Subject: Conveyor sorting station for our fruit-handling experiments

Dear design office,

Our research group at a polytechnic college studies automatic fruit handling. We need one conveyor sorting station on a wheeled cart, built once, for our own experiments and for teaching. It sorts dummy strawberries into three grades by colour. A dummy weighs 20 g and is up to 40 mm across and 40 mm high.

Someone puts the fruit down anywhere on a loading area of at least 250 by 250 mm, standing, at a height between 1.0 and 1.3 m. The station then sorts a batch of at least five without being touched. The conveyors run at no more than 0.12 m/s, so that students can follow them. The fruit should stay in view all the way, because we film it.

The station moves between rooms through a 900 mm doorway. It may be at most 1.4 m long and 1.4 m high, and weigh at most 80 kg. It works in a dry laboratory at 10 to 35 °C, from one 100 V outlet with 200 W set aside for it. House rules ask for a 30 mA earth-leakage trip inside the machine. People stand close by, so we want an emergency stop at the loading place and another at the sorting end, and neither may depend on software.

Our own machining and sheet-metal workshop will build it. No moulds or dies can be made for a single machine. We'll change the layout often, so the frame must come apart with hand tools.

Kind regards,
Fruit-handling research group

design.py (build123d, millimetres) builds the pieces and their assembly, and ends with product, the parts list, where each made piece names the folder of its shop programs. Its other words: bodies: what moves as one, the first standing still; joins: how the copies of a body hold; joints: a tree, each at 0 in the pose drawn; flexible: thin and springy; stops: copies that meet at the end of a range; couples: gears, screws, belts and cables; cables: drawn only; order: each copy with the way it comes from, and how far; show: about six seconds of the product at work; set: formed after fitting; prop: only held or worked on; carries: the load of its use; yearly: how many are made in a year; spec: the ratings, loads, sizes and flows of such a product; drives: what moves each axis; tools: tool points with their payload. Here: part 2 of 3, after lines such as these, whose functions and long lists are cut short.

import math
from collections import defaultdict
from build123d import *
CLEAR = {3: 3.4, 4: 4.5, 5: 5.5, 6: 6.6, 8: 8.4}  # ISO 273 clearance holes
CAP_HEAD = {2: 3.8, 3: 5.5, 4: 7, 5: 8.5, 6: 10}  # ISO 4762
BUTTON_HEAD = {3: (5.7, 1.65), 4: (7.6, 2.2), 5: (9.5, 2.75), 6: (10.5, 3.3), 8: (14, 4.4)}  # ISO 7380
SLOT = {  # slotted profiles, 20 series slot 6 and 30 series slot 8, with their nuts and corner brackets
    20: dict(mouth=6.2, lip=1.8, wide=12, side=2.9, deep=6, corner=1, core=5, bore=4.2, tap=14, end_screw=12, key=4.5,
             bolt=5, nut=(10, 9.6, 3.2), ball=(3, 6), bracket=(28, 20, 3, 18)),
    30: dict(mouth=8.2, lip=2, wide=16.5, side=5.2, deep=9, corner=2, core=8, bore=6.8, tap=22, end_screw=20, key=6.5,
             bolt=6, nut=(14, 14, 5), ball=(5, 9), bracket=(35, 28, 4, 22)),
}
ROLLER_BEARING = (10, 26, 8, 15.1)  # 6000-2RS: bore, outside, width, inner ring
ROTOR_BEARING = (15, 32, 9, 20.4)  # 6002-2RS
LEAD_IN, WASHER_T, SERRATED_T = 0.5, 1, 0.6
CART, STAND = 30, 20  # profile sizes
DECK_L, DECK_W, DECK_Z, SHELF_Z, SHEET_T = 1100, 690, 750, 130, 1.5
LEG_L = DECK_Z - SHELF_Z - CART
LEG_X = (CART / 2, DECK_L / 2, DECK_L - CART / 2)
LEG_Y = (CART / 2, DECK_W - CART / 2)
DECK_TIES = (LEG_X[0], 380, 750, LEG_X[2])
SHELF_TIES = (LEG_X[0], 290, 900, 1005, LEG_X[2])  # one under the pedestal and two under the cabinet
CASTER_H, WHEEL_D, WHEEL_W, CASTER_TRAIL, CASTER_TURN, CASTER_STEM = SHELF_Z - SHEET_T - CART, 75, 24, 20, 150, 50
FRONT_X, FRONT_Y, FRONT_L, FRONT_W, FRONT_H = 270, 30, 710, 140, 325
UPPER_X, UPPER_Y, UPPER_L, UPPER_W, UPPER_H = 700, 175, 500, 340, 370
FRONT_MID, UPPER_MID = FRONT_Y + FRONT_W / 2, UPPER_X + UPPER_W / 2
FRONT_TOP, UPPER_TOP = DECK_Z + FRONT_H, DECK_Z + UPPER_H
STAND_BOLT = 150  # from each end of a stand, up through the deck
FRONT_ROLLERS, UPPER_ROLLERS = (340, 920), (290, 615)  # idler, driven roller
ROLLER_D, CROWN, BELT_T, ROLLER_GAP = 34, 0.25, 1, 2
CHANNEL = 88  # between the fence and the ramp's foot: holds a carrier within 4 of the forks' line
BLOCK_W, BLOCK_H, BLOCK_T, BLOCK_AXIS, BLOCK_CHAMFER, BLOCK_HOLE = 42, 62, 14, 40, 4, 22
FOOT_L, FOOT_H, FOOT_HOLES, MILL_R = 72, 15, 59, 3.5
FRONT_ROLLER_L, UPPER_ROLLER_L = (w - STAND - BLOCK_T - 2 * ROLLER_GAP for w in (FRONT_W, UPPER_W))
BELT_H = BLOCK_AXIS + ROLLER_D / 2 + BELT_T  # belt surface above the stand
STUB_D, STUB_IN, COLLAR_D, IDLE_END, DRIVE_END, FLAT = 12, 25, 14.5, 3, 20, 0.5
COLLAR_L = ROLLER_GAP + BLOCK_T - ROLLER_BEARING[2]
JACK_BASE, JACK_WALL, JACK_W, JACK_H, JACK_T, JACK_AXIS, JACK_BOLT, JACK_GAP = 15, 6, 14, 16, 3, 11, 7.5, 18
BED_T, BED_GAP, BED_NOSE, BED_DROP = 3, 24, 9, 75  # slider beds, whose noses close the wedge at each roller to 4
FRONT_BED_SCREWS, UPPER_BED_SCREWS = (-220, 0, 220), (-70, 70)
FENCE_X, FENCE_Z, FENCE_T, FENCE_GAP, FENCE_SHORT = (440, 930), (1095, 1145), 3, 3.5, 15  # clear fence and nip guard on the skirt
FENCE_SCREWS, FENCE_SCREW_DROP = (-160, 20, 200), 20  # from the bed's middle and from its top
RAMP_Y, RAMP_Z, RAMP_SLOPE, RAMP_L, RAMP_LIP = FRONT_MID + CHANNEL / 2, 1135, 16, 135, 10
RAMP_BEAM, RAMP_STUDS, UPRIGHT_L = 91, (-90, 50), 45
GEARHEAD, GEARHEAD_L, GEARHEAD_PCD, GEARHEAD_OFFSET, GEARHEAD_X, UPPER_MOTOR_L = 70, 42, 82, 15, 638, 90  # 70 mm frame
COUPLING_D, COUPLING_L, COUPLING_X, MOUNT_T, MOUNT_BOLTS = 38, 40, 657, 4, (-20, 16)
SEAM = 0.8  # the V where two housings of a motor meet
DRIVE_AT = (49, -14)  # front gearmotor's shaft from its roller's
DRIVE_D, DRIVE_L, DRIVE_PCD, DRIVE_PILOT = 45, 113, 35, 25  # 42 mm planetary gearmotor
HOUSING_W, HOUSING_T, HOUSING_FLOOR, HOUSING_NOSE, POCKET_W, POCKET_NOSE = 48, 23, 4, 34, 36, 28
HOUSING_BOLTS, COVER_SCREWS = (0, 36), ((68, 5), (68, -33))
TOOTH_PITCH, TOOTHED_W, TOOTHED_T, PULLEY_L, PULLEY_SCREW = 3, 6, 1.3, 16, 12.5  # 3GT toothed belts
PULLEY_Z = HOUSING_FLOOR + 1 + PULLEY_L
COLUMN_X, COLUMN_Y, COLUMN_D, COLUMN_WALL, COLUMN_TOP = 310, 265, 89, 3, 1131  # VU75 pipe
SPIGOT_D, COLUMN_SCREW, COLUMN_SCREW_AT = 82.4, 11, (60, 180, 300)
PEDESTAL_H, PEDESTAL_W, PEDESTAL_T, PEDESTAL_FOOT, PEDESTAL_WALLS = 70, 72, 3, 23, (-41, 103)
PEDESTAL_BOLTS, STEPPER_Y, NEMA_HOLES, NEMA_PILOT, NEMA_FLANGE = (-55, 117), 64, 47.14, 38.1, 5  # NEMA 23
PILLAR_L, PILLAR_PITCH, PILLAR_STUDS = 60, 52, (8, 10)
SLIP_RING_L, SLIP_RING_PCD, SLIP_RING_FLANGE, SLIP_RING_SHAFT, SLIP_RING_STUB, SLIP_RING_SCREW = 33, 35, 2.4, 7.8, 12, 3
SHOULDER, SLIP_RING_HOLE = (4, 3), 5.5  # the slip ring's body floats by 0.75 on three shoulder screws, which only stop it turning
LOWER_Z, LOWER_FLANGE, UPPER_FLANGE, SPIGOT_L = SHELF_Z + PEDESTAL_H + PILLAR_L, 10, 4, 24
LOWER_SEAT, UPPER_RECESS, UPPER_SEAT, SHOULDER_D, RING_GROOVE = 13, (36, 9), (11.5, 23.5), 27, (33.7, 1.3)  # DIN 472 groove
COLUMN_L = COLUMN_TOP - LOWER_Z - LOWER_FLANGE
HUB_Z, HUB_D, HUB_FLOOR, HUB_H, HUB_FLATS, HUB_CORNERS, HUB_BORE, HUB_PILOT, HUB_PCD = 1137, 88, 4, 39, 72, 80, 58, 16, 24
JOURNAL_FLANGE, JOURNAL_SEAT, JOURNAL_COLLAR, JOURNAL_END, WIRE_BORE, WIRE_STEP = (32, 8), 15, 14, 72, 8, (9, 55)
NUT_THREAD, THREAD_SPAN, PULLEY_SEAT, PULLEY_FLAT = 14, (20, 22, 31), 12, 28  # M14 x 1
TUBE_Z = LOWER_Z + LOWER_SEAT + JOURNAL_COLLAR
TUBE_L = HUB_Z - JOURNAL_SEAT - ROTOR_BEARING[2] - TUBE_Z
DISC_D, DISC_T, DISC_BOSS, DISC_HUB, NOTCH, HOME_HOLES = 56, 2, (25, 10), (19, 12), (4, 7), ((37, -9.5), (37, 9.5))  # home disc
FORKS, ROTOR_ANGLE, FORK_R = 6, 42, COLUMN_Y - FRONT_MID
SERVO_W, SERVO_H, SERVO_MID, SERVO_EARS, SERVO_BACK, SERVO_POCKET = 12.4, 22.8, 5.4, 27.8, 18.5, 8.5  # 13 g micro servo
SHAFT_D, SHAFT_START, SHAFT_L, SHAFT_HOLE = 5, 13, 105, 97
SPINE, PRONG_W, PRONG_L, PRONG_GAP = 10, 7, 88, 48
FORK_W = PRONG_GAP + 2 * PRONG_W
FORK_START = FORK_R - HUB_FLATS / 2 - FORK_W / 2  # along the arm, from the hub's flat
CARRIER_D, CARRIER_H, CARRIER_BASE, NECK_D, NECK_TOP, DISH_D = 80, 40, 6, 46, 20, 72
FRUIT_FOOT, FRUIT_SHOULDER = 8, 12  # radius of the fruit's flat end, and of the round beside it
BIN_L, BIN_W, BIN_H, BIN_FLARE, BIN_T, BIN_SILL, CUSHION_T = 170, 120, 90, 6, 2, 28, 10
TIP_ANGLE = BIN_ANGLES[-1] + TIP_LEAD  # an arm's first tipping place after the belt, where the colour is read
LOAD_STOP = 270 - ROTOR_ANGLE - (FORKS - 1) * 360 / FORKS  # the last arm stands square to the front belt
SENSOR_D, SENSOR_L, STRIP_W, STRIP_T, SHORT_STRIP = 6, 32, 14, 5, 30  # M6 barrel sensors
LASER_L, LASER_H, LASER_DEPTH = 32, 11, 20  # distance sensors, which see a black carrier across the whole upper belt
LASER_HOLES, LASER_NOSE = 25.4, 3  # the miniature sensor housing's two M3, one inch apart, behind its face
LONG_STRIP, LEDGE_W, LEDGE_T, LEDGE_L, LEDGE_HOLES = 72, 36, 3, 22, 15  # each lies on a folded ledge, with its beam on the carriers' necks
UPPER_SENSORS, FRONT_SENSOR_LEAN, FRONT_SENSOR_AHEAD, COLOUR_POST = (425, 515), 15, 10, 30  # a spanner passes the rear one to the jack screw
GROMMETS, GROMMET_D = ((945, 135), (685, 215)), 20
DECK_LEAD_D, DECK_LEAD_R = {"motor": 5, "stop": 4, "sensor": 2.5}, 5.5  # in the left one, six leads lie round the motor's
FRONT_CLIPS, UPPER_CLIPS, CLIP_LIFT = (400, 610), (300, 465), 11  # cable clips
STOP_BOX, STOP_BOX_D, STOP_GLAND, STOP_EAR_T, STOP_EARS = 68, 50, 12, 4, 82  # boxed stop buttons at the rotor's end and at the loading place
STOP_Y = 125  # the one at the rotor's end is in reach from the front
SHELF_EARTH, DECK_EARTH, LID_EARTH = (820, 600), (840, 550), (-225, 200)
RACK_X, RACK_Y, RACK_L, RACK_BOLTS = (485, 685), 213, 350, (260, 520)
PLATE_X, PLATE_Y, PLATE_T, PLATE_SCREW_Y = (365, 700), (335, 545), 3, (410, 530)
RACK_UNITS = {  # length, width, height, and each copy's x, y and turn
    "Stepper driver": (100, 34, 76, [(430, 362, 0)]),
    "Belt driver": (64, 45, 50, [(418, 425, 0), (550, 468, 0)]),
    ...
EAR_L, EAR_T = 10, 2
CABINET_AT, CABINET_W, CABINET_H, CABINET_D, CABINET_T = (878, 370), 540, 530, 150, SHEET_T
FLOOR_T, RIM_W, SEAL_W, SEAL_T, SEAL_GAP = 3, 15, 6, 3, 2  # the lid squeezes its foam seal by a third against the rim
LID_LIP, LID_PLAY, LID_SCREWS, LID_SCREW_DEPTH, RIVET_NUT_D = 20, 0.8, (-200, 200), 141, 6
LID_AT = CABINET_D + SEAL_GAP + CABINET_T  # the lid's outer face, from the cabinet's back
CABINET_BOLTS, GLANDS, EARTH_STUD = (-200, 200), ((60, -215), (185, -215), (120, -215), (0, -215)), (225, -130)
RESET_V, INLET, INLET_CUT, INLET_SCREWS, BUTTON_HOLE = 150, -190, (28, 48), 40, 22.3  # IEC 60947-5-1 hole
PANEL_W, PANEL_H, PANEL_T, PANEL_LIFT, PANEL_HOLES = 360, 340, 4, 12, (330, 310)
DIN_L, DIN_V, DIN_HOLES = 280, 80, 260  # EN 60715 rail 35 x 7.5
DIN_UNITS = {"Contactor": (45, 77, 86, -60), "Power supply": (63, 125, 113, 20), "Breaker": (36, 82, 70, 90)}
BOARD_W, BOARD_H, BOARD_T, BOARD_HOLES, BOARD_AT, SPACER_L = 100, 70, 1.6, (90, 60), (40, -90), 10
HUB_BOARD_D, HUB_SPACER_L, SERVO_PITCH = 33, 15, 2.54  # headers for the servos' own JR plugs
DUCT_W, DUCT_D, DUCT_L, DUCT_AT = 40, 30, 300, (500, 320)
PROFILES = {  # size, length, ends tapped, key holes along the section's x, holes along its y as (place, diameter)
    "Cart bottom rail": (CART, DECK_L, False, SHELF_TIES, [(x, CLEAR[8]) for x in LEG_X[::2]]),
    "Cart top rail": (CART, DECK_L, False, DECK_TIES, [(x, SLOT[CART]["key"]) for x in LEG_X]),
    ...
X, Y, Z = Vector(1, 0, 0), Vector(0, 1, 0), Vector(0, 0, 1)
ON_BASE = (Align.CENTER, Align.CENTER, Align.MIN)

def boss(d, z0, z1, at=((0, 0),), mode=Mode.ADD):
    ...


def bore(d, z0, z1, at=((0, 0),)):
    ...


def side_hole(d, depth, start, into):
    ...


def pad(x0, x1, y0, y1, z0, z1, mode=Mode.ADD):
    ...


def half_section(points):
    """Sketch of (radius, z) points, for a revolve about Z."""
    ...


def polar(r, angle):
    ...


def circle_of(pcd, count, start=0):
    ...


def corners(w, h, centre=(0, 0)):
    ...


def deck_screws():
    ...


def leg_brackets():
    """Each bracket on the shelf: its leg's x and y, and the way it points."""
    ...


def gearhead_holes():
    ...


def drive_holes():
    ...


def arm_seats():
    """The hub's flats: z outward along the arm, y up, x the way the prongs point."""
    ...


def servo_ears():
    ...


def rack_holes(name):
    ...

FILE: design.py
# ================================================================ bought parts
def hexagon(flats, z0, z1, mode=Mode.ADD):
    with BuildSketch(Plane.XY.offset(z0)) as sketch:
        RegularPolygon(flats / 2, 6, major_radius=False)
    extrude(sketch.sketch, z1 - z0, mode=mode)


def make_cap_screw(d, length):
    with BuildPart() as part:
        boss(d, -length, 0)
        boss(CAP_HEAD[d], 0, d)
        hexagon({2: 1.5, 3: 2.5}.get(d, d - 1), d / 2, d, Mode.SUBTRACT)
    return part.part


def make_button_screw(d, length):
    head, high = BUTTON_HEAD[d]
    with BuildPart() as part:
        with BuildSketch(Plane.XZ):
            with BuildLine():
                Polyline((0.42 * d, high), (0, high), (0, -length), (d / 2, -length), (d / 2, 0), (head / 2, 0), (head / 2, 0.15 * high))
                RadiusArc((0.42 * d, high), (head / 2, 0.15 * high), 0.6 * head)
            make_face()
        revolve(axis=Axis.Z)
        hexagon({3: 2, 4: 2.5, 5: 3, 6: 4, 8: 5}[d], 0.35 * high, high, Mode.SUBTRACT)
    return part.part


def make_hex_screw(d, length, flats, high):
    with BuildPart() as part:
        boss(d, -length, 0)
        hexagon(flats, 0, high)
    return part.part


def make_set_screw(d, length):
    with BuildPart() as part:
        boss(d, -length, 0)
        chamfer(part.edges().sort_by(Axis.Z)[0], 0.12 * d)
        hexagon(d / 2, -0.4 * length, 0, Mode.SUBTRACT)
    return part.part


def make_nut(d, flats, high):
    with BuildPart() as part:
        hexagon(flats, 0, high)
        bore(d, 0, high)
    return part.part


def make_ring(inside, outside, high):
    with BuildPart() as part:
        boss(outside, 0, high)
        if inside:
            bore(inside, 0, high)
    return part.part


def make_clip(inside, outside, high, mouth):
    with BuildPart() as part:
        boss(outside, 0, high)
        bore(inside, 0, high)
        pad(0, outside, -mouth / 2, mouth / 2, 0, high, Mode.SUBTRACT)
    return part.part


def make_rivet_nut():
    """As set: the head lies on z = 0, and the bulge behind the sheet."""
    with BuildPart() as part:
        boss(9, 0, LID_PLAY)
        boss(RIVET_NUT_D, -8.5, 0)
        boss(7.6, -CABINET_T - 1, -CABINET_T)
        bore(4, -8.5, LID_PLAY)
    return part.part


def make_spacer(d, flats, length, stud):
    with BuildPart() as part:
        hexagon(flats, 0, length)
        boss(d, -stud, 0)
        bore(d, length - 2 * d, length)
    return part.part


def make_pillar():
    with BuildPart() as part:
        hexagon(8, 0, PILLAR_L)
        boss(5, -PILLAR_STUDS[0], PILLAR_L + PILLAR_STUDS[1])
    return part.part


def make_shoulder_screw():
    """The shoulder seats on z = 0."""
    d, length = SHOULDER
    with BuildPart() as part:
        boss(3, -4, 0)
        boss(d, 0, length)
        boss(7, length, length + 3)
        hexagon(2, length + 1, length + 3, Mode.SUBTRACT)
    return part.part


def make_slot_nut(size):
    """The origin lies on the profile's face, with x along the slot. A sprung ball presses on the slot's floor, so that the nut stays where it is put."""
    s = SLOT[size]
    (length, wide, thick), (ball, ball_x), lip, tongue = s["nut"], s["ball"], s["lip"], s["mouth"] / 2 - 0.2
    side = [(wide / 2 - 1.6, -lip - thick), (wide / 2, 1.6 - lip - thick), (wide / 2, -lip), (tongue, -lip), (tongue, -0.5)]
    with BuildPart() as part:
        with BuildSketch(Plane.YZ.offset(-length / 2)):
            Polygon(*side, *[(-y, z) for y, z in reversed(side)], align=None)
        extrude(amount=length / 2 + ball_x + ball / 2 + 1.5, dir=X)
        with Locations((ball_x, 0, ball / 2 - s["deep"])):
            Sphere(ball / 2)
        bore(s["bolt"], -lip - thick, 0)
    return part.part


def make_hammer_nut():
    s = SLOT[STAND]
    (_, wide, thick), lip, tongue, hole = s["nut"], s["lip"], s["mouth"] / 2 - 0.2, s["bolt"] / 2
    with BuildPart() as part:
        revolve(half_section([(hole, -lip - thick), (wide / 2 - 1.6, -lip - thick), (wide / 2, 1.6 - lip - thick), (wide / 2, -lip), (tongue, -lip),
                              (tongue, -0.5), (hole, -0.5)]), Axis.Z)
        pad(-tongue, tongue, -wide, wide, -wide, 0, Mode.INTERSECT)
    return part.part


def make_corner_bracket(size):
    (leg, wide, wall, hole), d = SLOT[size]["bracket"], CLEAR[SLOT[size]["bolt"]]
    with BuildPart() as part:
        with BuildSketch(Plane.XZ):
            Polygon((0, 0), (leg, 0), (leg, wall), (wall, leg), (0, leg), align=None)
        extrude(amount=wide / 2, both=True)
        pad(wall, leg, 2.5 - wide / 2, wide / 2 - 2.5, wall, leg, Mode.SUBTRACT)
        bore(d, 0, wall, [(hole, 0)])
        side_hole(d, wall, (0, 0, hole), X)
    return part.part


def make_caster():
    axle, half = WHEEL_D / 2 - CASTER_H, WHEEL_W / 2 + 0.5
    with BuildPart() as part:
        with BuildSketch(Plane.XZ):
            Polygon((-18, -14), (CASTER_TRAIL - 9, axle), (CASTER_TRAIL + 9, axle), (24, -14), align=None)
            with Locations((CASTER_TRAIL, axle)):
                Circle(10)
        extrude(amount=half + 2, both=True)
        pad(-40, 60, -half, half, -CASTER_H, -17, Mode.SUBTRACT)
        pad(20, 52, -9, 9, -17, -14.5)  # brake pedal
        boss(40, -14, -5)
        hexagon(17, -5, 0)
        boss(8, 0, CASTER_STEM)
        with Locations((CASTER_TRAIL, 0, axle)):
            Cylinder(4, 2 * half + 8, rotation=(90, 0, 0))
    return part.part


def make_caster_wheel():
    with BuildPart() as part:
        Cylinder(WHEEL_D / 2, WHEEL_W)
        fillet(part.edges().filter_by(GeomType.CIRCLE), 4)
        bore(8.2, -WHEEL_W, WHEEL_W)
    return part.part


def make_belt(d1, d2, centres, wide, thick):
    """An endless belt round a wheel at the origin and another along x."""
    lean = math.degrees(math.acos((d1 - d2) / 2 / centres))
    with BuildPart() as part:
        for more, mode in ((thick, Mode.ADD), (0, Mode.SUBTRACT)):
            (x1, y1), (x2, y2) = polar(d1 / 2 + more, lean), polar(d2 / 2 + more, lean)
            with BuildSketch():
                with BuildLine():
                    ThreePointArc((x1, y1), (-d1 / 2 - more, 0), (x1, -y1))
                    Line((x1, -y1), (centres + x2, -y2))
                    ThreePointArc((centres + x2, -y2), (centres + d2 / 2 + more, 0), (centres + x2, y2))
                    Line((centres + x2, y2), (x1, y1))
                make_face()
            extrude(amount=wide / 2, both=True, mode=mode)
    return part.part


def pulley_d(teeth):
    return teeth * TOOTH_PITCH / math.pi - 0.76


def make_pulley(teeth, shaft, rim=2):
    """Teeth from z = 1 to 8, between flanges that stand rim above them (under 0: none); the set screw lies on +x."""
    d = pulley_d(teeth)
    with BuildPart() as part:
        with BuildSketch():
            Circle(d / 2)
            with PolarLocations(d / 2, teeth):
                Rectangle(2.2, 1.6, mode=Mode.SUBTRACT)  # tooth form
        extrude(amount=8)
        boss(d + 2 * rim, 0, 1)
        boss(d + 2 * rim, 8, 9)
        boss(shaft + 9, 9, PULLEY_L)
        bore(shaft, 0, PULLEY_L)
        side_hole(4, shaft + 9, (0, 0, PULLEY_SCREW), X)
    return part.part


def make_motor_shaft(d, length, flat):
    """z = 0 is the motor's face."""
    with BuildPart() as part:
        boss(d, -10, length)
        pad(d / 2 - FLAT, d, -d, d, length - flat, length, Mode.SUBTRACT)
    return part.part


def seam(d, z, at=(0, 0)):
    """A V groove round a cylinder."""
    groove = Pos(*at) * half_section([(d / 2 - SEAM, z), (d / 2 + SEAM, z - 2 * SEAM), (d / 2 + SEAM, z + 2 * SEAM)])
    revolve(groove, Axis((*at, 0), Z), mode=Mode.SUBTRACT)


def make_upper_gearmotor():
    with BuildPart() as part:
        boss(GEARHEAD - 1, -GEARHEAD_L - UPPER_MOTOR_L, -GEARHEAD_L, [(0, -GEARHEAD_OFFSET)])
        fillet(part.edges().sort_by(Axis.Z)[0], 5)
        with BuildSketch():
            with Locations((0, -GEARHEAD_OFFSET)):
                RectangleRounded(GEARHEAD, GEARHEAD, 5)
        extrude(amount=-GEARHEAD_L)
        with BuildSketch(Plane.XY.offset(-0.75 * GEARHEAD_L)):  # the gearhead meets the motor's flange
            with Locations((0, -GEARHEAD_OFFSET)):
                Rectangle(GEARHEAD + 1, GEARHEAD + 1)
                RectangleRounded(GEARHEAD - SEAM, GEARHEAD - SEAM, 5, mode=Mode.SUBTRACT)
        extrude(amount=SEAM, mode=Mode.SUBTRACT)
        seam(GEARHEAD - 1, 20 - GEARHEAD_L - UPPER_MOTOR_L, (0, -GEARHEAD_OFFSET))  # end bell
        boss(30, 0, 3)
        bore(10.1, -10, 3)
        bore(CLEAR[5], -GEARHEAD_L, 0, gearhead_holes())
    return part.part


def make_front_gearmotor():
    with BuildPart() as part:
        boss(DRIVE_D, -DRIVE_L, -46)
        fillet(part.edges().sort_by(Axis.Z)[0], 2)
        seam(DRIVE_D, 12 - DRIVE_L)  # end cap
        boss(42, -46, 0)
        seam(42, -10)  # bearing flange
        boss(DRIVE_PILOT, 0, 2)
        bore(8.1, -10, 2)
        bore(4, -8, 0, circle_of(DRIVE_PCD, 4, 45))
    return part.part


def make_stepper():
    with BuildPart() as part:
        pad(-28.2, 28.2, -28.2, 28.2, -56, 0)
        chamfer(part.edges().filter_by(Axis.Z), 3)
        boss(NEMA_PILOT, 0, 1.6)
        bore(6.45, -10, 1.6)
        for x, y in corners(36, 36):
            pad(x, 2 * x, y, 2 * y, -56, -NEMA_FLANGE, Mode.SUBTRACT)
        bore(5, -NEMA_FLANGE, 0, corners(NEMA_HOLES, NEMA_HOLES))
    return part.part


def make_coupling():
    with BuildPart() as part:
        boss(COUPLING_D, 0, 15)
        boss(COUPLING_D, COUPLING_L - 15, COUPLING_L)
        chamfer(part.edges().filter_by(GeomType.CIRCLE), 1)
        boss(COUPLING_D - 4, 15, COUPLING_L - 15)
        bore(10, 0, COUPLING_L)
        for z in (7, COUPLING_L - 7):
            side_hole(4, COUPLING_D, (0, 0, z), X)
    return part.part


def make_slip_ring():
    with BuildPart() as part:
        boss(22, -SLIP_RING_L, 0)
        boss(44.5, 0, SLIP_RING_FLANGE)
        bore(SLIP_RING_SHAFT + 0.1, -10, SLIP_RING_FLANGE)
        bore(SLIP_RING_HOLE, 0, SLIP_RING_FLANGE, circle_of(SLIP_RING_PCD, 3))
    return part.part


def make_servo():
    """The ears bear on z = 0 and the output lies on the z axis."""
    with BuildPart() as part:
        pad(-SERVO_W / 2, SERVO_W / 2, SERVO_MID - SERVO_H / 2, SERVO_MID + SERVO_H / 2, -SERVO_BACK, 4)
        pad(-SERVO_W / 2, SERVO_W / 2, SERVO_MID - 16.1, SERVO_MID + 16.1, -2.5, 0)
        boss(11.6, 4, 8)
        bore(4.9, 2, 8)
        bore(2.3, -2.5, 0, servo_ears())
    return part.part


def make_servo_coupler():
    with BuildPart() as part:
        boss(10, 8.5, 21.5)
        bore(4.8, 8.5, 12)
        bore(SHAFT_D, SHAFT_START, 21.5)
        side_hole(3, 6, (0, 0, 17), X)
    return part.part


def make_home_sensor():
    """Hangs under z = 0, about the rotor's axis; the disc passes through its slot."""
    with BuildPart() as part:
        pad(21, 42, -3.5, 3.5, -13.5, 0)
        pad(33.5, 40.5, -13, 13, -3, 0)
        pad(21, 30, -4, 4, -9.5, -4.5, Mode.SUBTRACT)
        bore(CLEAR[3], -3, 0, HOME_HOLES)
    return part.part


def make_distance_sensor():
    """Its lead leaves at the origin and its beam along z; it lies on its -y side."""
    with BuildPart() as part:
        Box(LASER_L, LASER_H, LASER_DEPTH, align=ON_BASE)
        chamfer(part.edges().filter_by(Axis.Y).group_by(Axis.Z)[0], 2)
        for hole in laser_holes():
            side_hole(3, LASER_H, hole, Y)  # M3
    return part.part


def laser_holes():
    return [Vector(s * LASER_HOLES / 2, -LASER_H / 2, LASER_DEPTH - LASER_NOSE) for s in (-1, 1)]


def make_rack_unit(name):
    length, wide, high, _ = RACK_UNITS[name]
    with BuildPart() as part:
        Box(length, wide, high, align=ON_BASE)
        Box(length + 2 * EAR_L, wide, EAR_T, align=ON_BASE)
        with Locations((0, -wide / 2, 8)):
            with GridLocations(7, 0, int(length / 7) - 1, 1):
                Box(3.5, 8, high, align=ON_BASE, mode=Mode.SUBTRACT)  # fins, or barriers between terminals
        bore(CLEAR[3], 0, EAR_T, circle_of(length + EAR_L, 2))
    return part.part


def make_din_rail():
    side = [(13.5, 0), (13.5, 6.5), (17.5, 6.5), (17.5, 7.5), (12.5, 7.5), (12.5, 1)]
    with BuildPart() as part:
        with BuildSketch(Plane.YZ):
            Polygon(*side, *[(-y, z) for y, z in reversed(side)], align=None)
        extrude(amount=DIN_L / 2, both=True)
        bore(CLEAR[4], 0, 1, circle_of(DIN_HOLES, 2))
    return part.part


def make_din_unit(name):
    wide, high, deep, _ = DIN_UNITS[name]
    with BuildPart() as part:
        pad(-wide / 2, wide / 2, -high / 2, high / 2, 4, 7.5 + deep)
        chamfer(part.edges().group_by(Axis.Z)[-1].filter_by(Axis.X), 8)
        pad(-wide, wide, -17.5, 17.5, 6.5, 7.5, Mode.SUBTRACT)  # the rail clip
        pad(-wide, wide, -16, 16, 4, 6.5, Mode.SUBTRACT)
    return part.part


def make_button_body():
    with BuildPart() as part:
        boss(22, -40, 0)
        boss(30, 0, 8)
        bore(16.2, 0, 8)
    return part.part


def make_stop_box():
    """The button stands on z = 0, and the box hangs by two ears on its top."""
    half, middle = STOP_BOX / 2, -STOP_BOX_D / 2
    with BuildPart() as part:
        with BuildSketch():
            RectangleRounded(STOP_BOX, STOP_BOX, 4)
        extrude(amount=-STOP_BOX_D)
        pad(-STOP_EARS / 2 - 7, STOP_EARS / 2 + 7, half - STOP_EAR_T, half, middle - 10, middle + 10)
        for s in (-1, 1):
            side_hole(CLEAR[6], STOP_EAR_T, (s * STOP_EARS / 2, half, middle), -Y)
        boss(30, 0, 8)
        bore(16.2, 0, 8)
        boss(16, -STOP_BOX_D - STOP_GLAND, -STOP_BOX_D)  # cable gland
    return part.part


def make_button_head(d, high):
    with BuildPart() as part:
        boss(d, high - 10, high)
        fillet(part.edges().sort_by(Axis.Z)[-1], d / 8)
        boss(16, 0, high - 9)
    return part.part


def make_mains_inlet():
    with BuildPart() as part:
        Box(INLET_SCREWS + 8, INLET_CUT[1] + 8, 3, align=ON_BASE)
        pad(-13.8, 13.8, -23.8, 23.8, -26, 0)
        pad(-12, 12, -20, -3, -14, 3, Mode.SUBTRACT)  # IEC 60320 C14 mouth
        pad(-9, 9, 9, 21, 3, 7)  # rocker
        bore(CLEAR[3], 0, 3, circle_of(INLET_SCREWS, 2))
    return part.part


def make_gland():
    with BuildPart() as part:
        boss(16, -8, 6)
        hexagon(19, 0, 3.5)
        boss(21, 5.5, 25)
        fillet(part.edges().sort_by(Axis.Z)[-1], 3)
        bore(9, -8, 25)
    return part.part


def deck_leads():
    """Diameter and place of each lead in the left grommet's membrane."""
    ring = ["sensor"] * 5 + ["stop"]
    return [(DECK_LEAD_D["motor"], (0, 0)), *[(DECK_LEAD_D[kind], p) for kind, p in zip(ring, circle_of(2 * DECK_LEAD_R, len(ring)))]]


def make_grommet(leads):
    """Its membrane is pierced for each lead, and closes round it."""
    r, top = GROMMET_D / 2, SHEET_T + 2
    with BuildPart() as part:
        revolve(half_section([(0, top - 1), (r - 2, top - 1), (r - 2, -3), (r - 0.5, -3), (r + 0.7, 0), (r, 0), (r, SHEET_T), (r + 2, SHEET_T), (r + 2, top), (0, top)]), Axis.Z)
        for d, at in leads:
            bore(d, top - 1, top, [at])
    return part.part


def make_lid_seal():
    with BuildPart() as part:
        with BuildSketch():
            for more, mode in ((SEAL_W, Mode.ADD), (-SEAL_W, Mode.SUBTRACT)):
                RectangleRounded(CABINET_W - RIM_W + more, CABINET_H - RIM_W + more, 10 + more / 2, mode=mode)
        extrude(amount=SEAL_T)
    return part.part


def make_cable_clip(size):
    """Snaps into a slot under z = 0; the cables run along x."""
    lip, stem = SLOT[size]["lip"], SLOT[size]["mouth"] / 2 - 0.2
    with BuildPart() as part:
        revolve(half_section([(0, -lip - 2), (stem - 0.5, -lip - 2), (stem + 0.6, -lip), (stem, -lip), (stem, 0), (6, 0), (6, 3), (2, 6), (0, 6)]), Axis.Z)
        with BuildSketch(Plane.YZ):
            with Locations((0, CLIP_LIFT)):
                Circle(6.2)
                Circle(5, mode=Mode.SUBTRACT)
        extrude(amount=2, both=True)
    return part.part


def make_duct():
    with BuildPart() as part:
        with BuildSketch():
            Rectangle(DUCT_D, DUCT_W)
            Rectangle(DUCT_D - 3, DUCT_W - 3, mode=Mode.SUBTRACT)
        extrude(amount=DUCT_L)
    return part.part


def make_bin():
    """An open-fronted parts bin; its low end points to -x."""
    with BuildPart() as part:
        for wall, mode in ((0, Mode.ADD), (BIN_T, Mode.SUBTRACT)):
            for z, flare in ((wall, 0), (BIN_H, BIN_FLARE)):
                with BuildSketch(Plane.XY.offset(z)):
                    RectangleRounded(BIN_L + 2 * (flare - wall), BIN_W + 2 * (flare - wall), 8 - wall)
            loft(mode=mode)
        with BuildSketch(Plane.XZ):
            Polygon((-BIN_L, BIN_SILL), (8 - BIN_L / 2, BIN_SILL), (50 - BIN_L / 2, BIN_H), (-BIN_L, BIN_H), align=None)
        extrude(amount=BIN_W, both=True, mode=Mode.SUBTRACT)
    return part.part


def make_strawberry():
    with BuildPart() as part:
        with BuildSketch(Plane.XZ):
            with BuildLine():
                shoulder = JernArc((FRUIT_FOOT, 0), (1, 0), FRUIT_SHOULDER, 105)
                cheek = JernArc(shoulder @ 1, shoulder % 1, 45, 30)
                tip = JernArc(cheek @ 1, cheek % 1, (cheek @ 1).X * math.sqrt(2), 45)
                Polyline(tip @ 1, (0, 0), shoulder @ 0)
            make_face()
        revolve(axis=Axis.Z)
    return part.part


# ================================================================ layout, in the order of assembly
places, bodies, joins, joints, couples, drives = defaultdict(list), defaultdict(list, frame=[]), [], [], [], []


def on(point, z=Z, x=None):
    return Plane(Vector(point), x_dir=x, z_dir=z).location


def spot(place, *point):
    return (place * Pos(*point)).position


def way(place, direction=Z):
    return spot(place, *direction) - place.position


def numbers(vector):
    return [round(v, 4) for v in Vector(vector)]


def copy(piece, place, body=None):
    places[piece].append(place)
    name = f"{piece}-{len(places[piece])}"
    if body:
        bodies[body].append(name)
    return name


def hinge(name, place, carrier="frame", **more):
    joints.append({"name": name, "type": "hinge", "on": carrier, "moves": name, "at": numbers(place.position), "axis": numbers(way(place)), **more})


class Stage:
    """Assembly steps, of the whole machine or of a group that is built aside."""

    def __init__(self, name):
        self.name, self.steps = name, []

    def step(self, names, come=Z, travel=40):
        self.steps.append({"put": names, "from": numbers(come), "travel": travel})

    def steer(self, names, *moves):
        """The way in has several straight moves, listed from the place outward."""
        self.steps.append({"put": names, "path": [numbers(move) for move in moves]})

    def put(self, piece, place, come=None, travel=40, body=None, join=None):
        """One copy, from its own +z unless told otherwise; join is (copy, kind)."""
        name = copy(piece, place, body)
        self.step([name], way(place) if come is None else come, travel)
        if join:
            joins.append([name, *join])
        return name

    def screw(self, piece, spots, body=None, brought=None):
        """Screws that go in from the same side; brought is the side from which they reach a cramped place."""
        names, come, travel = [copy(piece, place, body) for place in spots], way(spots[0]), float(piece.rpartition("x")[2]) + 2
        if brought is None:
            self.step(names, come, travel)
        else:
            self.steer(names, come * travel, brought * 60)

    def unit(self, fixed, moving, place, body, come, travel=40, carrier=None, turned=Location()):
        """The fixed and the moving part of a bought unit."""
        pair = [copy(fixed, place, carrier), copy(moving, place * turned, body)]
        self.step(pair, come, travel)
        return pair

    def fit(self, group, come=Z, travel=60, path=()):
        self.steps.append({"group": group.name, "steps": group.steps})
        if path:
            self.steer(["@" + group.name], *path)
        else:
            self.step(["@" + group.name], come, travel)
        return group


class Rail(Stage):
    """A profile, loaded with its slot nuts and end screws before it goes into the frame."""

    def __init__(self, piece, start, along, across, ends=()):
        (self.size, self.length, *_), self.along, self.nuts = PROFILES[piece], along, []
        self.copy, s = copy(piece, on(start, along, across)), SLOT[self.size]
        super().__init__("loaded " + self.copy.lower().replace("-", " "))
        self.step([self.copy])
        for end in ends:  # the head slides into the slot of the next profile
            head = Vector(start) + along * (self.length * (end > 0) + end * s["lip"])
            self.screw(f"Button screw M{s['core']}x{s['end_screw']}", [on(head, along * end)])

    def bolt(self, point, normal, grip):
        """Puts a nut into the slot under point, and gives the place of a screw through grip."""
        if not self.nuts:
            self.steps.insert(1, {"put": self.nuts, "from": numbers(self.along), "travel": self.length + 10})
        self.nuts.append(copy(f"Slot nut M{SLOT[self.size]['bolt']}", on(point, normal, self.along)))
        return on(Vector(point) + normal * grip, normal)


machine = Stage("machine")


def bracket(post, rail, foot, along, sheet=0):
    """A corner bracket between a post, whose axis meets the rail's top at foot, and the rail."""
    size = post.size
    _, _, wall, hole = SLOT[size]["bracket"]
    corner, screw = Vector(foot) + along * size / 2, {CART: "Cap screw M6x12", STAND: "Button screw M5x8"}[size]
    machine.put(f"Corner bracket {size}", on(corner + Z * sheet, Z, along))
    machine.screw(screw, [rail.bolt(corner + along * hole, Z, wall + sheet)])
    machine.screw(screw, [post.bolt(corner + Z * (sheet + hole), along, wall)])


def from_below(rail, point):
    """A screw with its washer, up through the deck or the shelf into a rail."""
    seat = rail.bolt(point, -Z, SHEET_T)
    machine.put("Washer M5", seat, travel=68)
    machine.screw("Button screw M5x8", [seat * Pos(0, 0, WASHER_T)], brought=-Z)


def earth_stud(stage, sheet, place, piece="Earth stud"):
    """A flush clinch stud, with a serrated washer that bites through paint; place lies on the sheet's far face."""
    stage.put(piece, place, -way(place), join=(sheet, "press"))
    stage.put("Serrated washer", place * Pos(0, 0, SHEET_T))
    stage.put("Washer M5", place * Pos(0, 0, SHEET_T + SERRATED_T))
    stage.put("Nut M5", place * Pos(0, 0, SHEET_T + SERRATED_T + WASHER_T))


def pulley(stage, piece, place, shaft, body, come, travel=30):
    name = stage.put(piece, place, come, travel, body)
    stage.screw("Set screw M4x5", [place * on((shaft / 2 - FLAT + 5, 0, PULLEY_SCREW), X)], body)
    return name


# ---- bottom frame, legs, casters and shelf
shelf_seat, deck_seat = SHELF_Z - SHEET_T, DECK_Z - SHEET_T
bottom = {y: machine.fit(Rail("Cart bottom rail", (0, y, shelf_seat - CART / 2), X, Y)) for y in LEG_Y}
shelf_tie = {x: machine.fit(Rail("Cart cross rail", (x, CART, shelf_seat - CART / 2), Y, X, (-1, 1)), X, DECK_L - x + CART) for x in SHELF_TIES}
leg = {(x, y): machine.fit(Rail("Cart leg", (x, y, shelf_seat), Z, X, (1,))) for x in LEG_X for y in LEG_Y}
for x, y in corners(DECK_L - CART, DECK_W - CART, (DECK_L / 2, DECK_W / 2)):  # the stem draws the leg onto the rail
    machine.unit("Caster", "Caster wheel", Pos(x, y, CASTER_H) * Rot(Z=CASTER_TURN), None, -Z, 55, turned=on((CASTER_TRAIL, 0, WHEEL_D / 2 - CASTER_H), Y))
stage = Stage("shelf")
earth_stud(stage, stage.put("Shelf", Pos(0, 0, shelf_seat)), Pos(*SHELF_EARTH, shelf_seat))
machine.fit(stage, travel=LEG_L + 20)
for x, y, along in leg_brackets():
    bracket(leg[x, y], bottom[y] if along.X else shelf_tie[x], (x, y, shelf_seat), along, SHEET_T)

# ---- column: pressed together on the bench, where its pedestal and slip ring are fitted too
axis = Pos(COLUMN_X, COLUMN_Y, 0)
table = axis * Pos(0, 0, SHELF_Z + PEDESTAL_H)
lower_at, head_at = axis * Pos(0, 0, LOWER_Z), axis * on((0, 0, COLUMN_TOP + UPPER_FLANGE), -Z, X)
hub_at, ring_z = axis * Pos(0, 0, HUB_Z) * Rot(Z=ROTOR_ANGLE), LOWER_SEAT - ROTOR_BEARING[2]
stepper_at, slip_ring_at = table * Pos(0, STEPPER_Y, -PEDESTAL_T), table * Pos(0, 0, -PEDESTAL_T - SHOULDER[1])


def column_screws(stage, z):
    for angle in COLUMN_SCREW_AT:
        stage.screw("Button screw M4x10", [axis * on((*polar(COLUMN_D / 2, angle), z), polar(1, angle))])


column = Stage("column")
lower_journal = column.put("Lower journal", lower_at * Pos(0, 0, LOWER_SEAT), body="rotor")
tube = column.put("Shaft tube", axis * Pos(0, 0, TUBE_Z), body="rotor", join=(lower_journal, "press"))
stage = Stage("column head")
upper_housing = stage.put("Upper housing", head_at)
_, inner = stage.unit("Rotor bearing", "Rotor bearing inner ring", axis * Pos(0, 0, TUBE_Z + TUBE_L), "rotor", -Z)
stage.put("Bore circlip", head_at * Pos(0, 0, UPPER_SEAT[1] + 0.1), join=(upper_housing, "snap"))
column.fit(stage)
upper_journal = column.put("Upper journal", hub_at, travel=60, body="rotor", join=(tube, "press"))
joins.append([inner, upper_journal, "press"])
column.put("Column", lower_at * Pos(0, 0, LOWER_FLANGE), -Z, COLUMN_L + 100)
stage = Stage("column foot")
lower_housing = stage.put("Lower housing", lower_at)
_, inner = stage.unit("Rotor bearing", "Rotor bearing inner ring", lower_at * Pos(0, 0, ring_z), "rotor", -Z)
stage.put("Bore circlip", lower_at * Pos(0, 0, ring_z - 1.2), -Z, join=(lower_housing, "snap"))
column.fit(stage, -Z, 100)
joins.append([inner, lower_journal, "press"])
column_screws(column, LOWER_Z + LOWER_FLANGE + COLUMN_SCREW)
column.put("Home disc", lower_at * Pos(0, 0, ring_z - DISC_HUB[1]) * Rot(Z=-LOAD_STOP), -Z, 70, "rotor")
column.put("Lock nut M14", lower_at * Pos(0, 0, ring_z - DISC_HUB[1] - 7), -Z, 60, "rotor")  # with threadlocker, as are all set screws
column.put("Home sensor", lower_at, X)
column.screw("Cap screw M3x8", [lower_at * on((*p, -3), -Z) for p in HOME_HOLES])
rotor_pulley = pulley(column, "Rotor pulley", table * Pos(0, 0, 12), PULLEY_SEAT, "rotor", -Z)
for p in corners(PILLAR_PITCH, PILLAR_PITCH):
    column.put("Pillar", lower_at * on(p, -Z))
stage = Stage("pedestal")
stage.put("Pedestal", axis * Pos(0, 0, SHELF_Z))
stepper = stage.unit("Stepper", "Stepper shaft", stepper_at, "rotor motor", -Z, 100)
stage.screw("Button screw M4x12", [table * Pos(*p) for p in corners(NEMA_HOLES, NEMA_HOLES, (0, STEPPER_Y))])
for p in corners(NEMA_HOLES, NEMA_HOLES):
    stage.put("Nut M4", stepper_at * on((*p, -NEMA_FLANGE), -Z), travel=80)
stepper_pulley = pulley(stage, "Stepper pulley", stepper_at * on((0, 0, 24), -Z, X), 6.35, "rotor motor", Z)
rotor_belt = copy("Rotor belt", table * on((0, 0, 16.5), Z, Y))
stage.steer([rotor_belt], Y * 14, Z * 40)
column.fit(stage, -Z)  # the pillars' studs locate it
for p in corners(PILLAR_PITCH, PILLAR_PITCH):
    column.put("Nut M5", table * on((*p, -PEDESTAL_T), -Z), travel=80)
column.unit("Slip ring", "Slip ring rotor", slip_ring_at, "rotor", -Z, 90, turned=Pos(0, 0, -10))  # it drops out, to let a new belt under the journal
for p in circle_of(SLIP_RING_PCD, 3):
    column.put("Shoulder screw", table * on((*p, -PEDESTAL_T), -Z), travel=80)
column.screw("Set screw M3x3", [lower_at * on((0, -SLIP_RING_SHAFT / 2 - 3, LOWER_SEAT - JOURNAL_END + SLIP_RING_SCREW), -Y)], "rotor")
machine.fit(column)
machine.screw("Button screw M6x12", [shelf_tie[SHELF_TIES[1]].bolt((SHELF_TIES[1], COLUMN_Y + y, shelf_seat), Z, SHEET_T + PEDESTAL_T) for y in PEDESTAL_BOLTS])
hinge("rotor", table)
hinge("rotor motor", stepper_at)
couples.append({"follows": "rotor motor", "drive": "rotor", "between": [stepper_pulley, rotor_pulley], "belt": rotor_belt})
drives.append({"joint": "rotor", "by": stepper, "rated": 2, "peak": 2.9, "speed": 180})  # ramped at 5 rad/s2: 0.16 N m for six loaded forks

# ---- drive rack
rack = {x: machine.fit(Rail("Rack rail", (x, RACK_Y, SHELF_Z + STAND / 2), Y, X)) for x in RACK_X}
for x in RACK_X:
    for y in RACK_BOLTS:
        from_below(rack[x], (x, y, SHELF_Z))
machine.put("Rack plate", Pos(0, 0, SHELF_Z + STAND))
machine.screw("Button screw M5x8", [rack[x].bolt((x, y, SHELF_Z + STAND), Z, PLATE_T) for x in RACK_X for y in PLATE_SCREW_Y])
rack_z = SHELF_Z + STAND + PLATE_T
for name, (*_, spots) in RACK_UNITS.items():
    for x, y, turn in spots:
        machine.put(name, Pos(x, y, rack_z) * Rot(Z=turn), travel=90)
    machine.screw("Button screw M3x6", [Pos(*p, rack_z + EAR_T) for p in rack_holes(name)])

# ---- control cabinet: x runs toward the back of the cart, y up, z out through the lid
box = on((*CABINET_AT, SHELF_Z + CABINET_H / 2), X, Y)
panel = box * Pos(0, 0, PANEL_LIFT + PANEL_T)
stage = Stage("cabinet")
cabinet = stage.put("Cabinet", box)
roof = stage.put("Cabinet roof", box * on((0, CABINET_H / 2, 0), -Y, X), Z, join=(cabinet, "weld"))  # TIG, tight all round
floor = stage.put("Cabinet floor", box * on((0, FLOOR_T - CABINET_H / 2, 0), -Y, X), -Z, join=(cabinet, "weld"))
rim = stage.put("Cabinet rim", box * Pos(0, 0, CABINET_D - CABINET_T), join=(cabinet, "weld"))
joins.extend([[rim, roof, "weld"], [rim, floor, "weld"]])
for p in corners(*PANEL_HOLES):
    stage.put("Panel standoff", box * Pos(*p), -X, join=(cabinet, "press"))
earth_stud(stage, cabinet, box * Pos(*EARTH_STUD))
for s in (-1, 1):
    for v in LID_SCREWS:
        stage.put("Rivet nut", box * on((s * CABINET_W / 2, v, LID_SCREW_DEPTH), s * X), join=(cabinet, "stake"))
for p in GLANDS:
    stage.put("Cable gland", box * on(p, -Z))
    stage.put("Gland nut", box * Pos(*p, CABINET_T))
seat = box * on((CABINET_W / 2, RESET_V, CABINET_D / 2), X)
stage.unit("Reset button", "Reset button head", seat, None, Y, 50)
stage.put("Button nut", seat * on((0, 0, -CABINET_T), -Z), travel=50)
seat = box * on((CABINET_W / 2, INLET, CABINET_D / 2), X, -Z)
stage.put("Mains inlet", seat)
stage.screw("Cap screw M3x8", [seat * Pos(*p, 3) for p in circle_of(INLET_SCREWS, 2)])

for p in circle_of(INLET_SCREWS, 2):
    stage.put("Nut M3", seat * on((*p, -CABINET_T), -Z, Y))
stage.put("Cable duct", Pos(CABINET_AT[0] - DUCT_D / 2, *DUCT_AT), -X, join=(cabinet, "glue"))  # by its adhesive back
machine.fit(stage)
seats = [shelf_tie[x].bolt((x, CABINET_AT[1] + u, shelf_seat), Z, SHEET_T + FLOOR_T) for x in SHELF_TIES[2:4] for u in CABINET_BOLTS]
machine.steer([copy("Button screw M6x12", seat) for seat in seats], Z * 40, X * CABINET_D)  # in over the rim
stage = Stage("panel")
stage.put("Mounting panel", box * Pos(0, 0, PANEL_LIFT))
din_rail = stage.put("DIN rail", panel * Pos(0, DIN_V))
stage.screw("Button screw M4x6", [panel * Pos(s * DIN_HOLES / 2, DIN_V, 1) for s in (-1, 1)])
for name, (*_, u) in DIN_UNITS.items():
    stage.put(name, panel * Pos(u, DIN_V), Y, DIN_L, join=(din_rail, "clamp"))  # by its own spring clip
for p in corners(*BOARD_HOLES, BOARD_AT):
    stage.put("Board spacer", panel * Pos(*p))
stage.put("Controller board", panel * Pos(*BOARD_AT, SPACER_L))
stage.screw("Button screw M3x6", [panel * Pos(*p, SPACER_L + BOARD_T) for p in corners(*BOARD_HOLES, BOARD_AT)])
machine.fit(stage, X, 160)
machine.screw("Button screw M5x10", [panel * Pos(*p) for p in corners(*PANEL_HOLES)])
stage, lid_at = Stage("lid"), box * on((0, 0, LID_AT), -Z, -X)
lid = stage.put("Cabinet lid", lid_at)
earth_stud(stage, lid, lid_at * Pos(*LID_EARTH), "Lid stud")
stage.put("Lid seal", lid_at * Pos(0, 0, CABINET_T), join=(lid, "glue"))  # by its adhesive back
machine.fit(stage, X, 25)
for s in (-1, 1):
    machine.screw("Button screw M4x12", [box * on((s * (CABINET_W / 2 + LID_PLAY + CABINET_T), v, LID_SCREW_DEPTH), s * X) for v in LID_SCREWS])

# ---- top frame; the deck is lowered over the column
top = {y: machine.fit(Rail("Cart top rail", (0, y, deck_seat - CART / 2), X, Y), X, DECK_L + 10) for y in LEG_Y}
deck_tie = {x: machine.fit(Rail("Cart cross rail", (x, CART, deck_seat - CART / 2), Y, X, (-1, 1)), *((X, DECK_L - x + CART) if x > COLUMN_X else (-X, x + CART)))
            for x in DECK_TIES}
stage = Stage("deck")
deck = stage.put("Deck", Pos(0, 0, deck_seat))
earth_stud(stage, deck, on((*DECK_EARTH, DECK_Z), -Z, X))
machine.fit(stage, travel=HUB_Z - DECK_Z + 30)
machine.screw("Button screw M6x8", [(top[y] if y in top else deck_tie[x]).bolt((x, y, deck_seat), Z, SHEET_T) for x, y in deck_screws()])
column_screws(machine, COLUMN_TOP - COLUMN_SCREW)
for piece, p in zip(("Motor grommet", "Grommet"), GROMMETS):
    machine.put(piece, Pos(*p, deck_seat))


def stop_button(rail, under, facing):
    """A boxed stop button that hangs under a cross rail."""
    place = on(Vector(under) + facing * STOP_BOX_D / 2 - Z * STOP_BOX / 2, facing, Z.cross(facing))
    machine.unit("Stop button", "Stop button head", place, None, -Z)
    seats = [rail.bolt(Vector(under) + rail.along * s * STOP_EARS / 2, -Z, STOP_EAR_T) for s in (-1, 1)]
    if rail.size == CART:
        machine.screw("Button screw M6x10", seats)
    else:
        for seat in seats:
            machine.put("Washer M5", seat)
        machine.screw("Button screw M5x10", [seat * Pos(0, 0, WASHER_T) for seat in seats])
    return place


rotor_stop = stop_button(deck_tie[LEG_X[0]], (LEG_X[0], STOP_Y, deck_seat - CART), -X)
for x in DECK_TIES[1:3]:
    machine.put("Cart cable clip", on((x, STOP_Y, deck_seat - CART), -Z, X), travel=10, join=(deck_tie[x].copy, "snap"))


# ---- stands and conveyors
def stand(kind, frame, length, wide, high):
    """frame: on the deck at the middle of the idler's end, x along the belt. Gives the top rails by side, and the top cross rails by end."""
    along, across, side, ends = way(frame, X), way(frame, Y), (wide - STAND) / 2, {-1: STAND / 2, 1: length - STAND / 2}
    sills = {s: machine.fit(Rail(f"{kind} bottom rail", spot(frame, STAND, s * side, STAND / 2), along, across)) for s in (-1, 1)}
    for s in sills:
        for x in (STAND_BOLT, length - STAND_BOLT):
            from_below(sills[s], spot(frame, x, s * side, 0))
    for e, x in ends.items():
        cross = machine.fit(Rail(f"{kind} cross rail", spot(frame, x, STAND / 2 - side, STAND / 2), across, along))
        for s in sills:
            post = machine.fit(Rail(f"{kind} post", spot(frame, x, s * side, 0), Z, X, (1,)))
            bracket(post, sills[s], spot(frame, x, s * side, STAND), along * -e)
            bracket(post, cross, spot(frame, x, s * side, STAND), across * -s)
    rails = {s: machine.fit(Rail(f"{kind} top rail", spot(frame, 0, s * side, high - STAND / 2), along, across), along, length + 10) for s in sills}
    ties = {e: machine.fit(Rail(f"{kind} cross rail", spot(frame, ends[e], STAND / 2 - side, high - STAND / 2), across, along, (-1, 1)), along * e)
            for e in (ends if kind == "Front" else (1,))}
    return rails, ties


def conveyor(kind, frame, rails, wide, stations, length, bed_sides, bed_screws, take_up):
    """frame: on top of the stand, x along the belt, the drive on the +y side. Belt, beds and rollers lift off as one.
    The jack screws push the idler (take_up 0) or the driven roller (1)."""
    across, side, label, middle = way(frame, Y), (wide - STAND) / 2, kind.lower(), sum(stations) / 2
    module, rollers = Stage(f"{label} conveyor"), []
    belt = module.put(f"{kind} belt", frame * on((stations[0], 0, BLOCK_AXIS), Y, X))
    for s in bed_sides:
        module.put(f"{kind} bed", frame * on((middle, 0, BELT_H - BELT_T), -Z, X * s), across * s, wide)
    for x, body in zip(stations, (f"{label} idler", f"{label} belt")):
        group, stubs = Stage(body + " roller"), {}
        ends = {s: on(spot(frame, x, s * length / 2, BLOCK_AXIS), across * s, Z) for s in rails}
        rollers.append(group.put(f"{kind} roller", frame * on((x, -length / 2, BLOCK_AXIS), Y), body=body))
        for s, end in ends.items():
            stubs[s] = group.put("Drive stub" if (x, s) == (stations[1], 1) else "Idle stub", end, body=body, join=(rollers[-1], "press"))
        module.fit(group, across, wide + 20)
        for s, end in ends.items():
            group = Stage(f"{body} block, {'drive' if s > 0 else 'free'} side")
            block = group.put("Bearing block", frame * on((x, s * (side - BLOCK_T / 2), 0), Y * s, X * -s))
            outer, inner = group.unit("Roller bearing", "Roller bearing inner ring", end * Pos(0, 0, COLLAR_L), body, across * s)
            module.fit(group, across * s)
            joins.extend([[outer, block, "press"], [inner, stubs[s], "press"]])
            module.put("E-clip", end * Pos(0, 0, COLLAR_L + ROLLER_BEARING[2]), -Z, 50, body, (stubs[s], "snap"))
        hinge(body, frame * on((x, 0, BLOCK_AXIS), -Y))
    machine.fit(module, travel=100)
    machine.screw("Cap screw M5x20", [rails[s].bolt(spot(frame, x + e * FOOT_HOLES / 2, s * side, 0), Z, FOOT_H) for x in stations for s in rails for e in (-1, 1)])
    for s in bed_sides:
        for x in bed_screws:
            seat = spot(frame, middle + x, s * (wide / 2 - STAND), -STAND / 2)
            machine.screw("Button screw M5x8", [rails[s].bolt(seat, across * -s, BED_T)], brought=-Z)
    couples.append({"follows": f"{label} idler", "drive": f"{label} belt", "between": rollers, "belt": belt})
    for s in rails:
        jack = frame * Pos(stations[take_up], s * side, 0) * Rot(Z=180 * take_up) * Pos(FOOT_L / 2 + JACK_GAP, 0, 0)
        machine.put("Jack block", jack)
        machine.screw("Button screw M5x8", [rails[s].bolt(spot(jack, -JACK_BOLT, 0, 0), Z, JACK_T)])
        machine.put("Nut M4", jack * on((JACK_WALL, 0, JACK_AXIS), X))
        machine.screw("Hex screw M4x40", [jack * on((40 - JACK_GAP, 0, JACK_AXIS), X)], brought=across * s)


def sensor(piece, rail, point, normal, toward, post=False, ahead=0):
    """A barrel sensor on a strip that is bolted to a slot; ahead is how far it is screwed forward from its middle."""
    lift = COLOUR_POST * post
    place = on(Vector(point) + normal * lift, normal, toward)
    if post:
        machine.put("Sensor post", on(point, normal), travel=10)
    machine.put("Short sensor bracket", place, travel=10)
    machine.screw("Cap screw M5x40" if post else "Button screw M5x10", [rail.bolt(point, normal, lift + STRIP_T)])
    barrel = place * Pos(SHORT_STRIP, 0, (STRIP_T - SENSOR_L) / 2 + ahead)
    machine.put(piece, barrel, normal, 20)
    machine.put("Sensor nut", place * Pos(SHORT_STRIP, 0, STRIP_T), travel=18)
    return barrel


def distance_sensor(rail, point, normal):
    """It is screwed to its bracket on the bench, and looks back across the profile."""
    stage, place = Stage(f"upper sensor {len(places['Distance sensor']) + 1}"), on(point, normal, Z)
    case = place * on((LONG_STRIP + LASER_H / 2, 0, LEDGE_HOLES + LASER_DEPTH - LASER_NOSE), -Z, Y)
    stage.put("Long sensor bracket", place)
    stage.put("Distance sensor", case, Z)
    stage.screw("Cap screw M3x8", [case * on(hole - Y * LEDGE_T, -Y) for hole in laser_holes()])
    machine.fit(stage, normal, 10)
    machine.screw("Button screw M5x8", [rail.bolt(point, normal, LEDGE_T)])
    return case


front_at, upper_at = on((FRONT_X, FRONT_MID, DECK_Z), Z, X), on((UPPER_MID, UPPER_Y, DECK_Z), Z, Y)
front_rail, front_tie = stand("Front", front_at, FRONT_L, FRONT_W, FRONT_H)
upper_rail, upper_tie = stand("Upper", upper_at, UPPER_L, UPPER_W, UPPER_H)
front_back, front_slot, upper_slot = FRONT_Y + FRONT_W, FRONT_TOP - STAND / 2, UPPER_TOP - STAND / 2
fork_eye = sensor("Photo sensor", front_tie[-1], (FRONT_X + STAND / 2, FRONT_MID - 20, FRONT_TOP), Z, X + Y)  # sees a carrier leave in its fork
nest = Pos(SPINE / 2 + CARRIER_D / 2, 0, FORK_START + FORK_W / 2)  # where a carrier hangs in its fork
sight = spot(axis * Rot(Z=TIP_ANGLE), FORK_R, nest.position.X, FRONT_TOP)  # the head looks up through a level carrier, 26 under the fruit
reach = FRONT_X + STAND / 2 - sight.X
pivot = sight + Vector(reach, math.sqrt(SHORT_STRIP ** 2 - reach ** 2))
colour_eye = sensor("Colour sensor", front_tie[-1], pivot, Z, sight - pivot, post=True)
loading_stop = stop_button(upper_tie[1], (UPPER_MID, UPPER_Y + UPPER_L - STAND / 2, UPPER_TOP - STAND), Y)

conveyor("Front", front_at * Pos(0, 0, FRONT_H), front_rail, FRONT_W, [x - FRONT_X for x in FRONT_ROLLERS], FRONT_ROLLER_L, (1,), FRONT_BED_SCREWS, 0)
fence_y = FRONT_MID - CHANNEL / 2
machine.steer([copy("Fence", on((FRONT_ROLLERS[1], fence_y, FRONT_TOP + BLOCK_AXIS), -Y, X))], -Y, X * -10, Z * 60)
machine.screw("Button screw M4x6", [on((sum(FRONT_ROLLERS) / 2 + x, fence_y - FENCE_T, FRONT_TOP + BELT_H - BELT_T - FENCE_SCREW_DROP), -Y) for x in FENCE_SCREWS])
conveyor("Upper", upper_at * Pos(0, 0, UPPER_H), upper_rail, UPPER_W, [y - UPPER_Y for y in UPPER_ROLLERS], UPPER_ROLLER_L, (-1, 1), UPPER_BED_SCREWS, 1)
upper_eyes = [distance_sensor(upper_rail[1], (UPPER_X, y, upper_slot), -X) for y in UPPER_SENSORS]
for rail, place in [*[(front_rail[1], on((x, front_back, front_slot), Y, X)) for x in FRONT_CLIPS],
                    *[(upper_rail[1], on((UPPER_X, y, upper_slot), -X, Y)) for y in UPPER_CLIPS],
                    (front_rail[1], on((GROMMETS[0][0], front_back - STAND / 2, FRONT_TOP - STAND), -Z, Y))]:
    machine.put("Cable clip", place, travel=10, join=(rail.copy, "snap"))

# ---- front drive: the gearmotor turns the roller through a toothed belt; the housing slides in the slot to tension it
housing = on((FRONT_ROLLERS[1], front_back + HOUSING_T, FRONT_TOP + BLOCK_AXIS), -Y, X)
stage = Stage("front drive")
front_motor = stage.unit("Front gearmotor", "Front gearmotor shaft", housing * Pos(*DRIVE_AT), "front motor", Z, turned=Rot(Z=90))
motor_pulley = pulley(stage, "Motor pulley", housing * on((*DRIVE_AT, PULLEY_Z), -Z, Y), 8, "front motor", -Y)
stage.put("Drive housing", housing)
stage.screw("Cap screw M4x10", [housing * Pos(*p, HOUSING_FLOOR) for p in drive_holes()])
loaded = Stage("roller pulley")
roller_pulley = pulley(loaded, "Roller pulley", housing * on((0, 0, PULLEY_Z), -Z, Y), ROLLER_BEARING[0], "front belt", -Y)
stage.fit(loaded, -Y)
drive_belt = copy("Drive belt", housing * on((0, 0, PULLEY_Z - 4.5), Z, DRIVE_AT))
stage.steps.append({"put": [drive_belt], "in_place": "threaded"})  # looped over the flanges while the roller pulley lies loose
machine.fit(stage, path=(Y * 30, Z * -150, X * 200))  # in through the side of the upper stand
machine.screw("Cap screw M5x20", [front_rail[1].bolt((FRONT_ROLLERS[1] + x, front_back, front_slot), Y, HOUSING_T - 8) for x in HOUSING_BOLTS])
machine.put("Drive cover", housing * Pos(0, 0, HOUSING_T), Z, 70)
machine.screw("Button screw M3x6", [housing * Pos(*p, HOUSING_T + SHEET_T) for p in COVER_SCREWS])
hinge("front motor", housing * Pos(*DRIVE_AT))
couples.append({"follows": "front motor", "drive": "front belt", "between": [motor_pulley, roller_pulley], "belt": drive_belt})
drives.append({"joint": "front belt", "by": front_motor, "rated": 1.5, "peak": 1.5, "speed": 300})  # 2 N m at 2 A, but its driver holds it to 1.5 A

# ---- upper drive: the gearmotor is coupled to the roller
gearhead = on((GEARHEAD_X, UPPER_ROLLERS[1], UPPER_TOP + BLOCK_AXIS), X, Y)
coupling = gearhead * Pos(0, 0, COUPLING_X - GEARHEAD_X) * Rot(Z=90)
machine.put("Coupling", coupling, -X, body="upper belt")
stage = Stage("upper drive")
stage.put("Motor bracket", gearhead)
upper_motor = stage.unit("Upper gearmotor", "Upper gearmotor shaft", gearhead, "upper belt", -X, turned=Rot(Z=90))
for p in gearhead_holes():
    stage.put("Washer M5", gearhead * Pos(*p, MOUNT_T), travel=90)
    stage.screw("Cap screw M5x55", [gearhead * Pos(*p, MOUNT_T + WASHER_T)])
    stage.put("Nut M5", gearhead * on((*p, -GEARHEAD_L), -Z), travel=100)
seats = [on((UPPER_X + STAND / 2, UPPER_ROLLERS[1] + y, UPPER_TOP - STAND), -Z, Y) for y in MOUNT_BOLTS]
for seat in seats:  # the posts close this slot, so its nuts drop in and turn
    machine.put("Hammer nut M5", seat)
    machine.steps[-1]["turn"] = {"at": numbers(seat.position), "axis": [0, 0, 1], "angle": 90}
machine.fit(stage, -X, 90)
for seat in seats:
    machine.put("Washer M5", seat * Pos(0, 0, MOUNT_T))
machine.screw("Button screw M5x10", [seat * Pos(0, 0, MOUNT_T + WASHER_T) for seat in seats])
machine.screw("Set screw M4x12", [coupling * on((ROLLER_BEARING[0] / 2 - FLAT + 12, 0, z), X) for z in (7, COUPLING_L - 7)], "upper belt")
drives.append({"joint": "upper belt", "by": upper_motor, "rated": 2, "peak": 2.25, "speed": 300})  # 3 N m at 2 A, but its driver holds it to 1.5 A

# ---- ramp, on a beam that is turned to its slope
ramp_at = Pos(UPPER_MID, RAMP_Y, RAMP_Z) * Rot(X=RAMP_SLOPE)
beam_start = spot(ramp_at, STAND - UPPER_W / 2, RAMP_BEAM, -STAND / 2)
upright = {}
for s in (-1, 1):
    base = (UPPER_MID - s * (UPPER_W - STAND) / 2, beam_start.Y, UPPER_TOP)
    upright[s] = machine.fit(Rail("Ramp upright", base, Z, X))
    bracket(upright[s], upper_rail[s], base, -Y)
stage = Rail("Ramp beam", beam_start, X, way(ramp_at, Y), (-1, 1))
machine.fit(stage)
front_eye = sensor("Photo sensor", upright[1], (UPPER_X + STAND / 2, beam_start.Y - STAND / 2, UPPER_TOP + UPRIGHT_L - 9), -Y,
                   (Rot(Y=FRONT_SENSOR_LEAN) * Pos(-X)).position, ahead=FRONT_SENSOR_AHEAD)  # looks over the ramp's lip at the cups on the front belt
stage = Stage("ramp")
ramp = stage.put("Ramp", ramp_at)
for x in RAMP_STUDS:
    stage.put("Ramp stud", ramp_at * on((x, RAMP_BEAM, SHEET_T), -Z), way(ramp_at), join=(ramp, "press"))
stage.put("Ramp liner", ramp_at * Pos(0, 0, SHEET_T), join=(ramp, "glue"))  # self-adhesive film, etched on its back
machine.fit(stage, way(ramp_at))
for x in RAMP_STUDS:
    machine.put("Washer M5", ramp_at * on((x, RAMP_BEAM, -STAND), -Z), travel=12)
    machine.put("Nut M5", ramp_at * on((x, RAMP_BEAM, -STAND - WASHER_T), -Z), travel=12)

# ---- hub, arms and forks
machine.put("Hub", hub_at, body="rotor")
machine.screw("Cap screw M3x10", [hub_at * Pos(*polar(HUB_PCD / 2, a), HUB_FLOOR) for a in (60, 120, 240, 300)], "rotor")
for p in circle_of(HUB_PCD, 2):
    machine.put("Hub spacer", hub_at * Pos(*p, HUB_FLOOR), body="rotor")
machine.put("Hub board", hub_at * Pos(0, 0, HUB_FLOOR + HUB_SPACER_L), body="rotor")
machine.screw("Button screw M3x6", [hub_at * Pos(*p, HUB_FLOOR + HUB_SPACER_L + BOARD_T) for p in circle_of(HUB_PCD, 2)], "rotor")
arms, tools, stops = [hub_at * seat.location for seat in arm_seats()], [], []
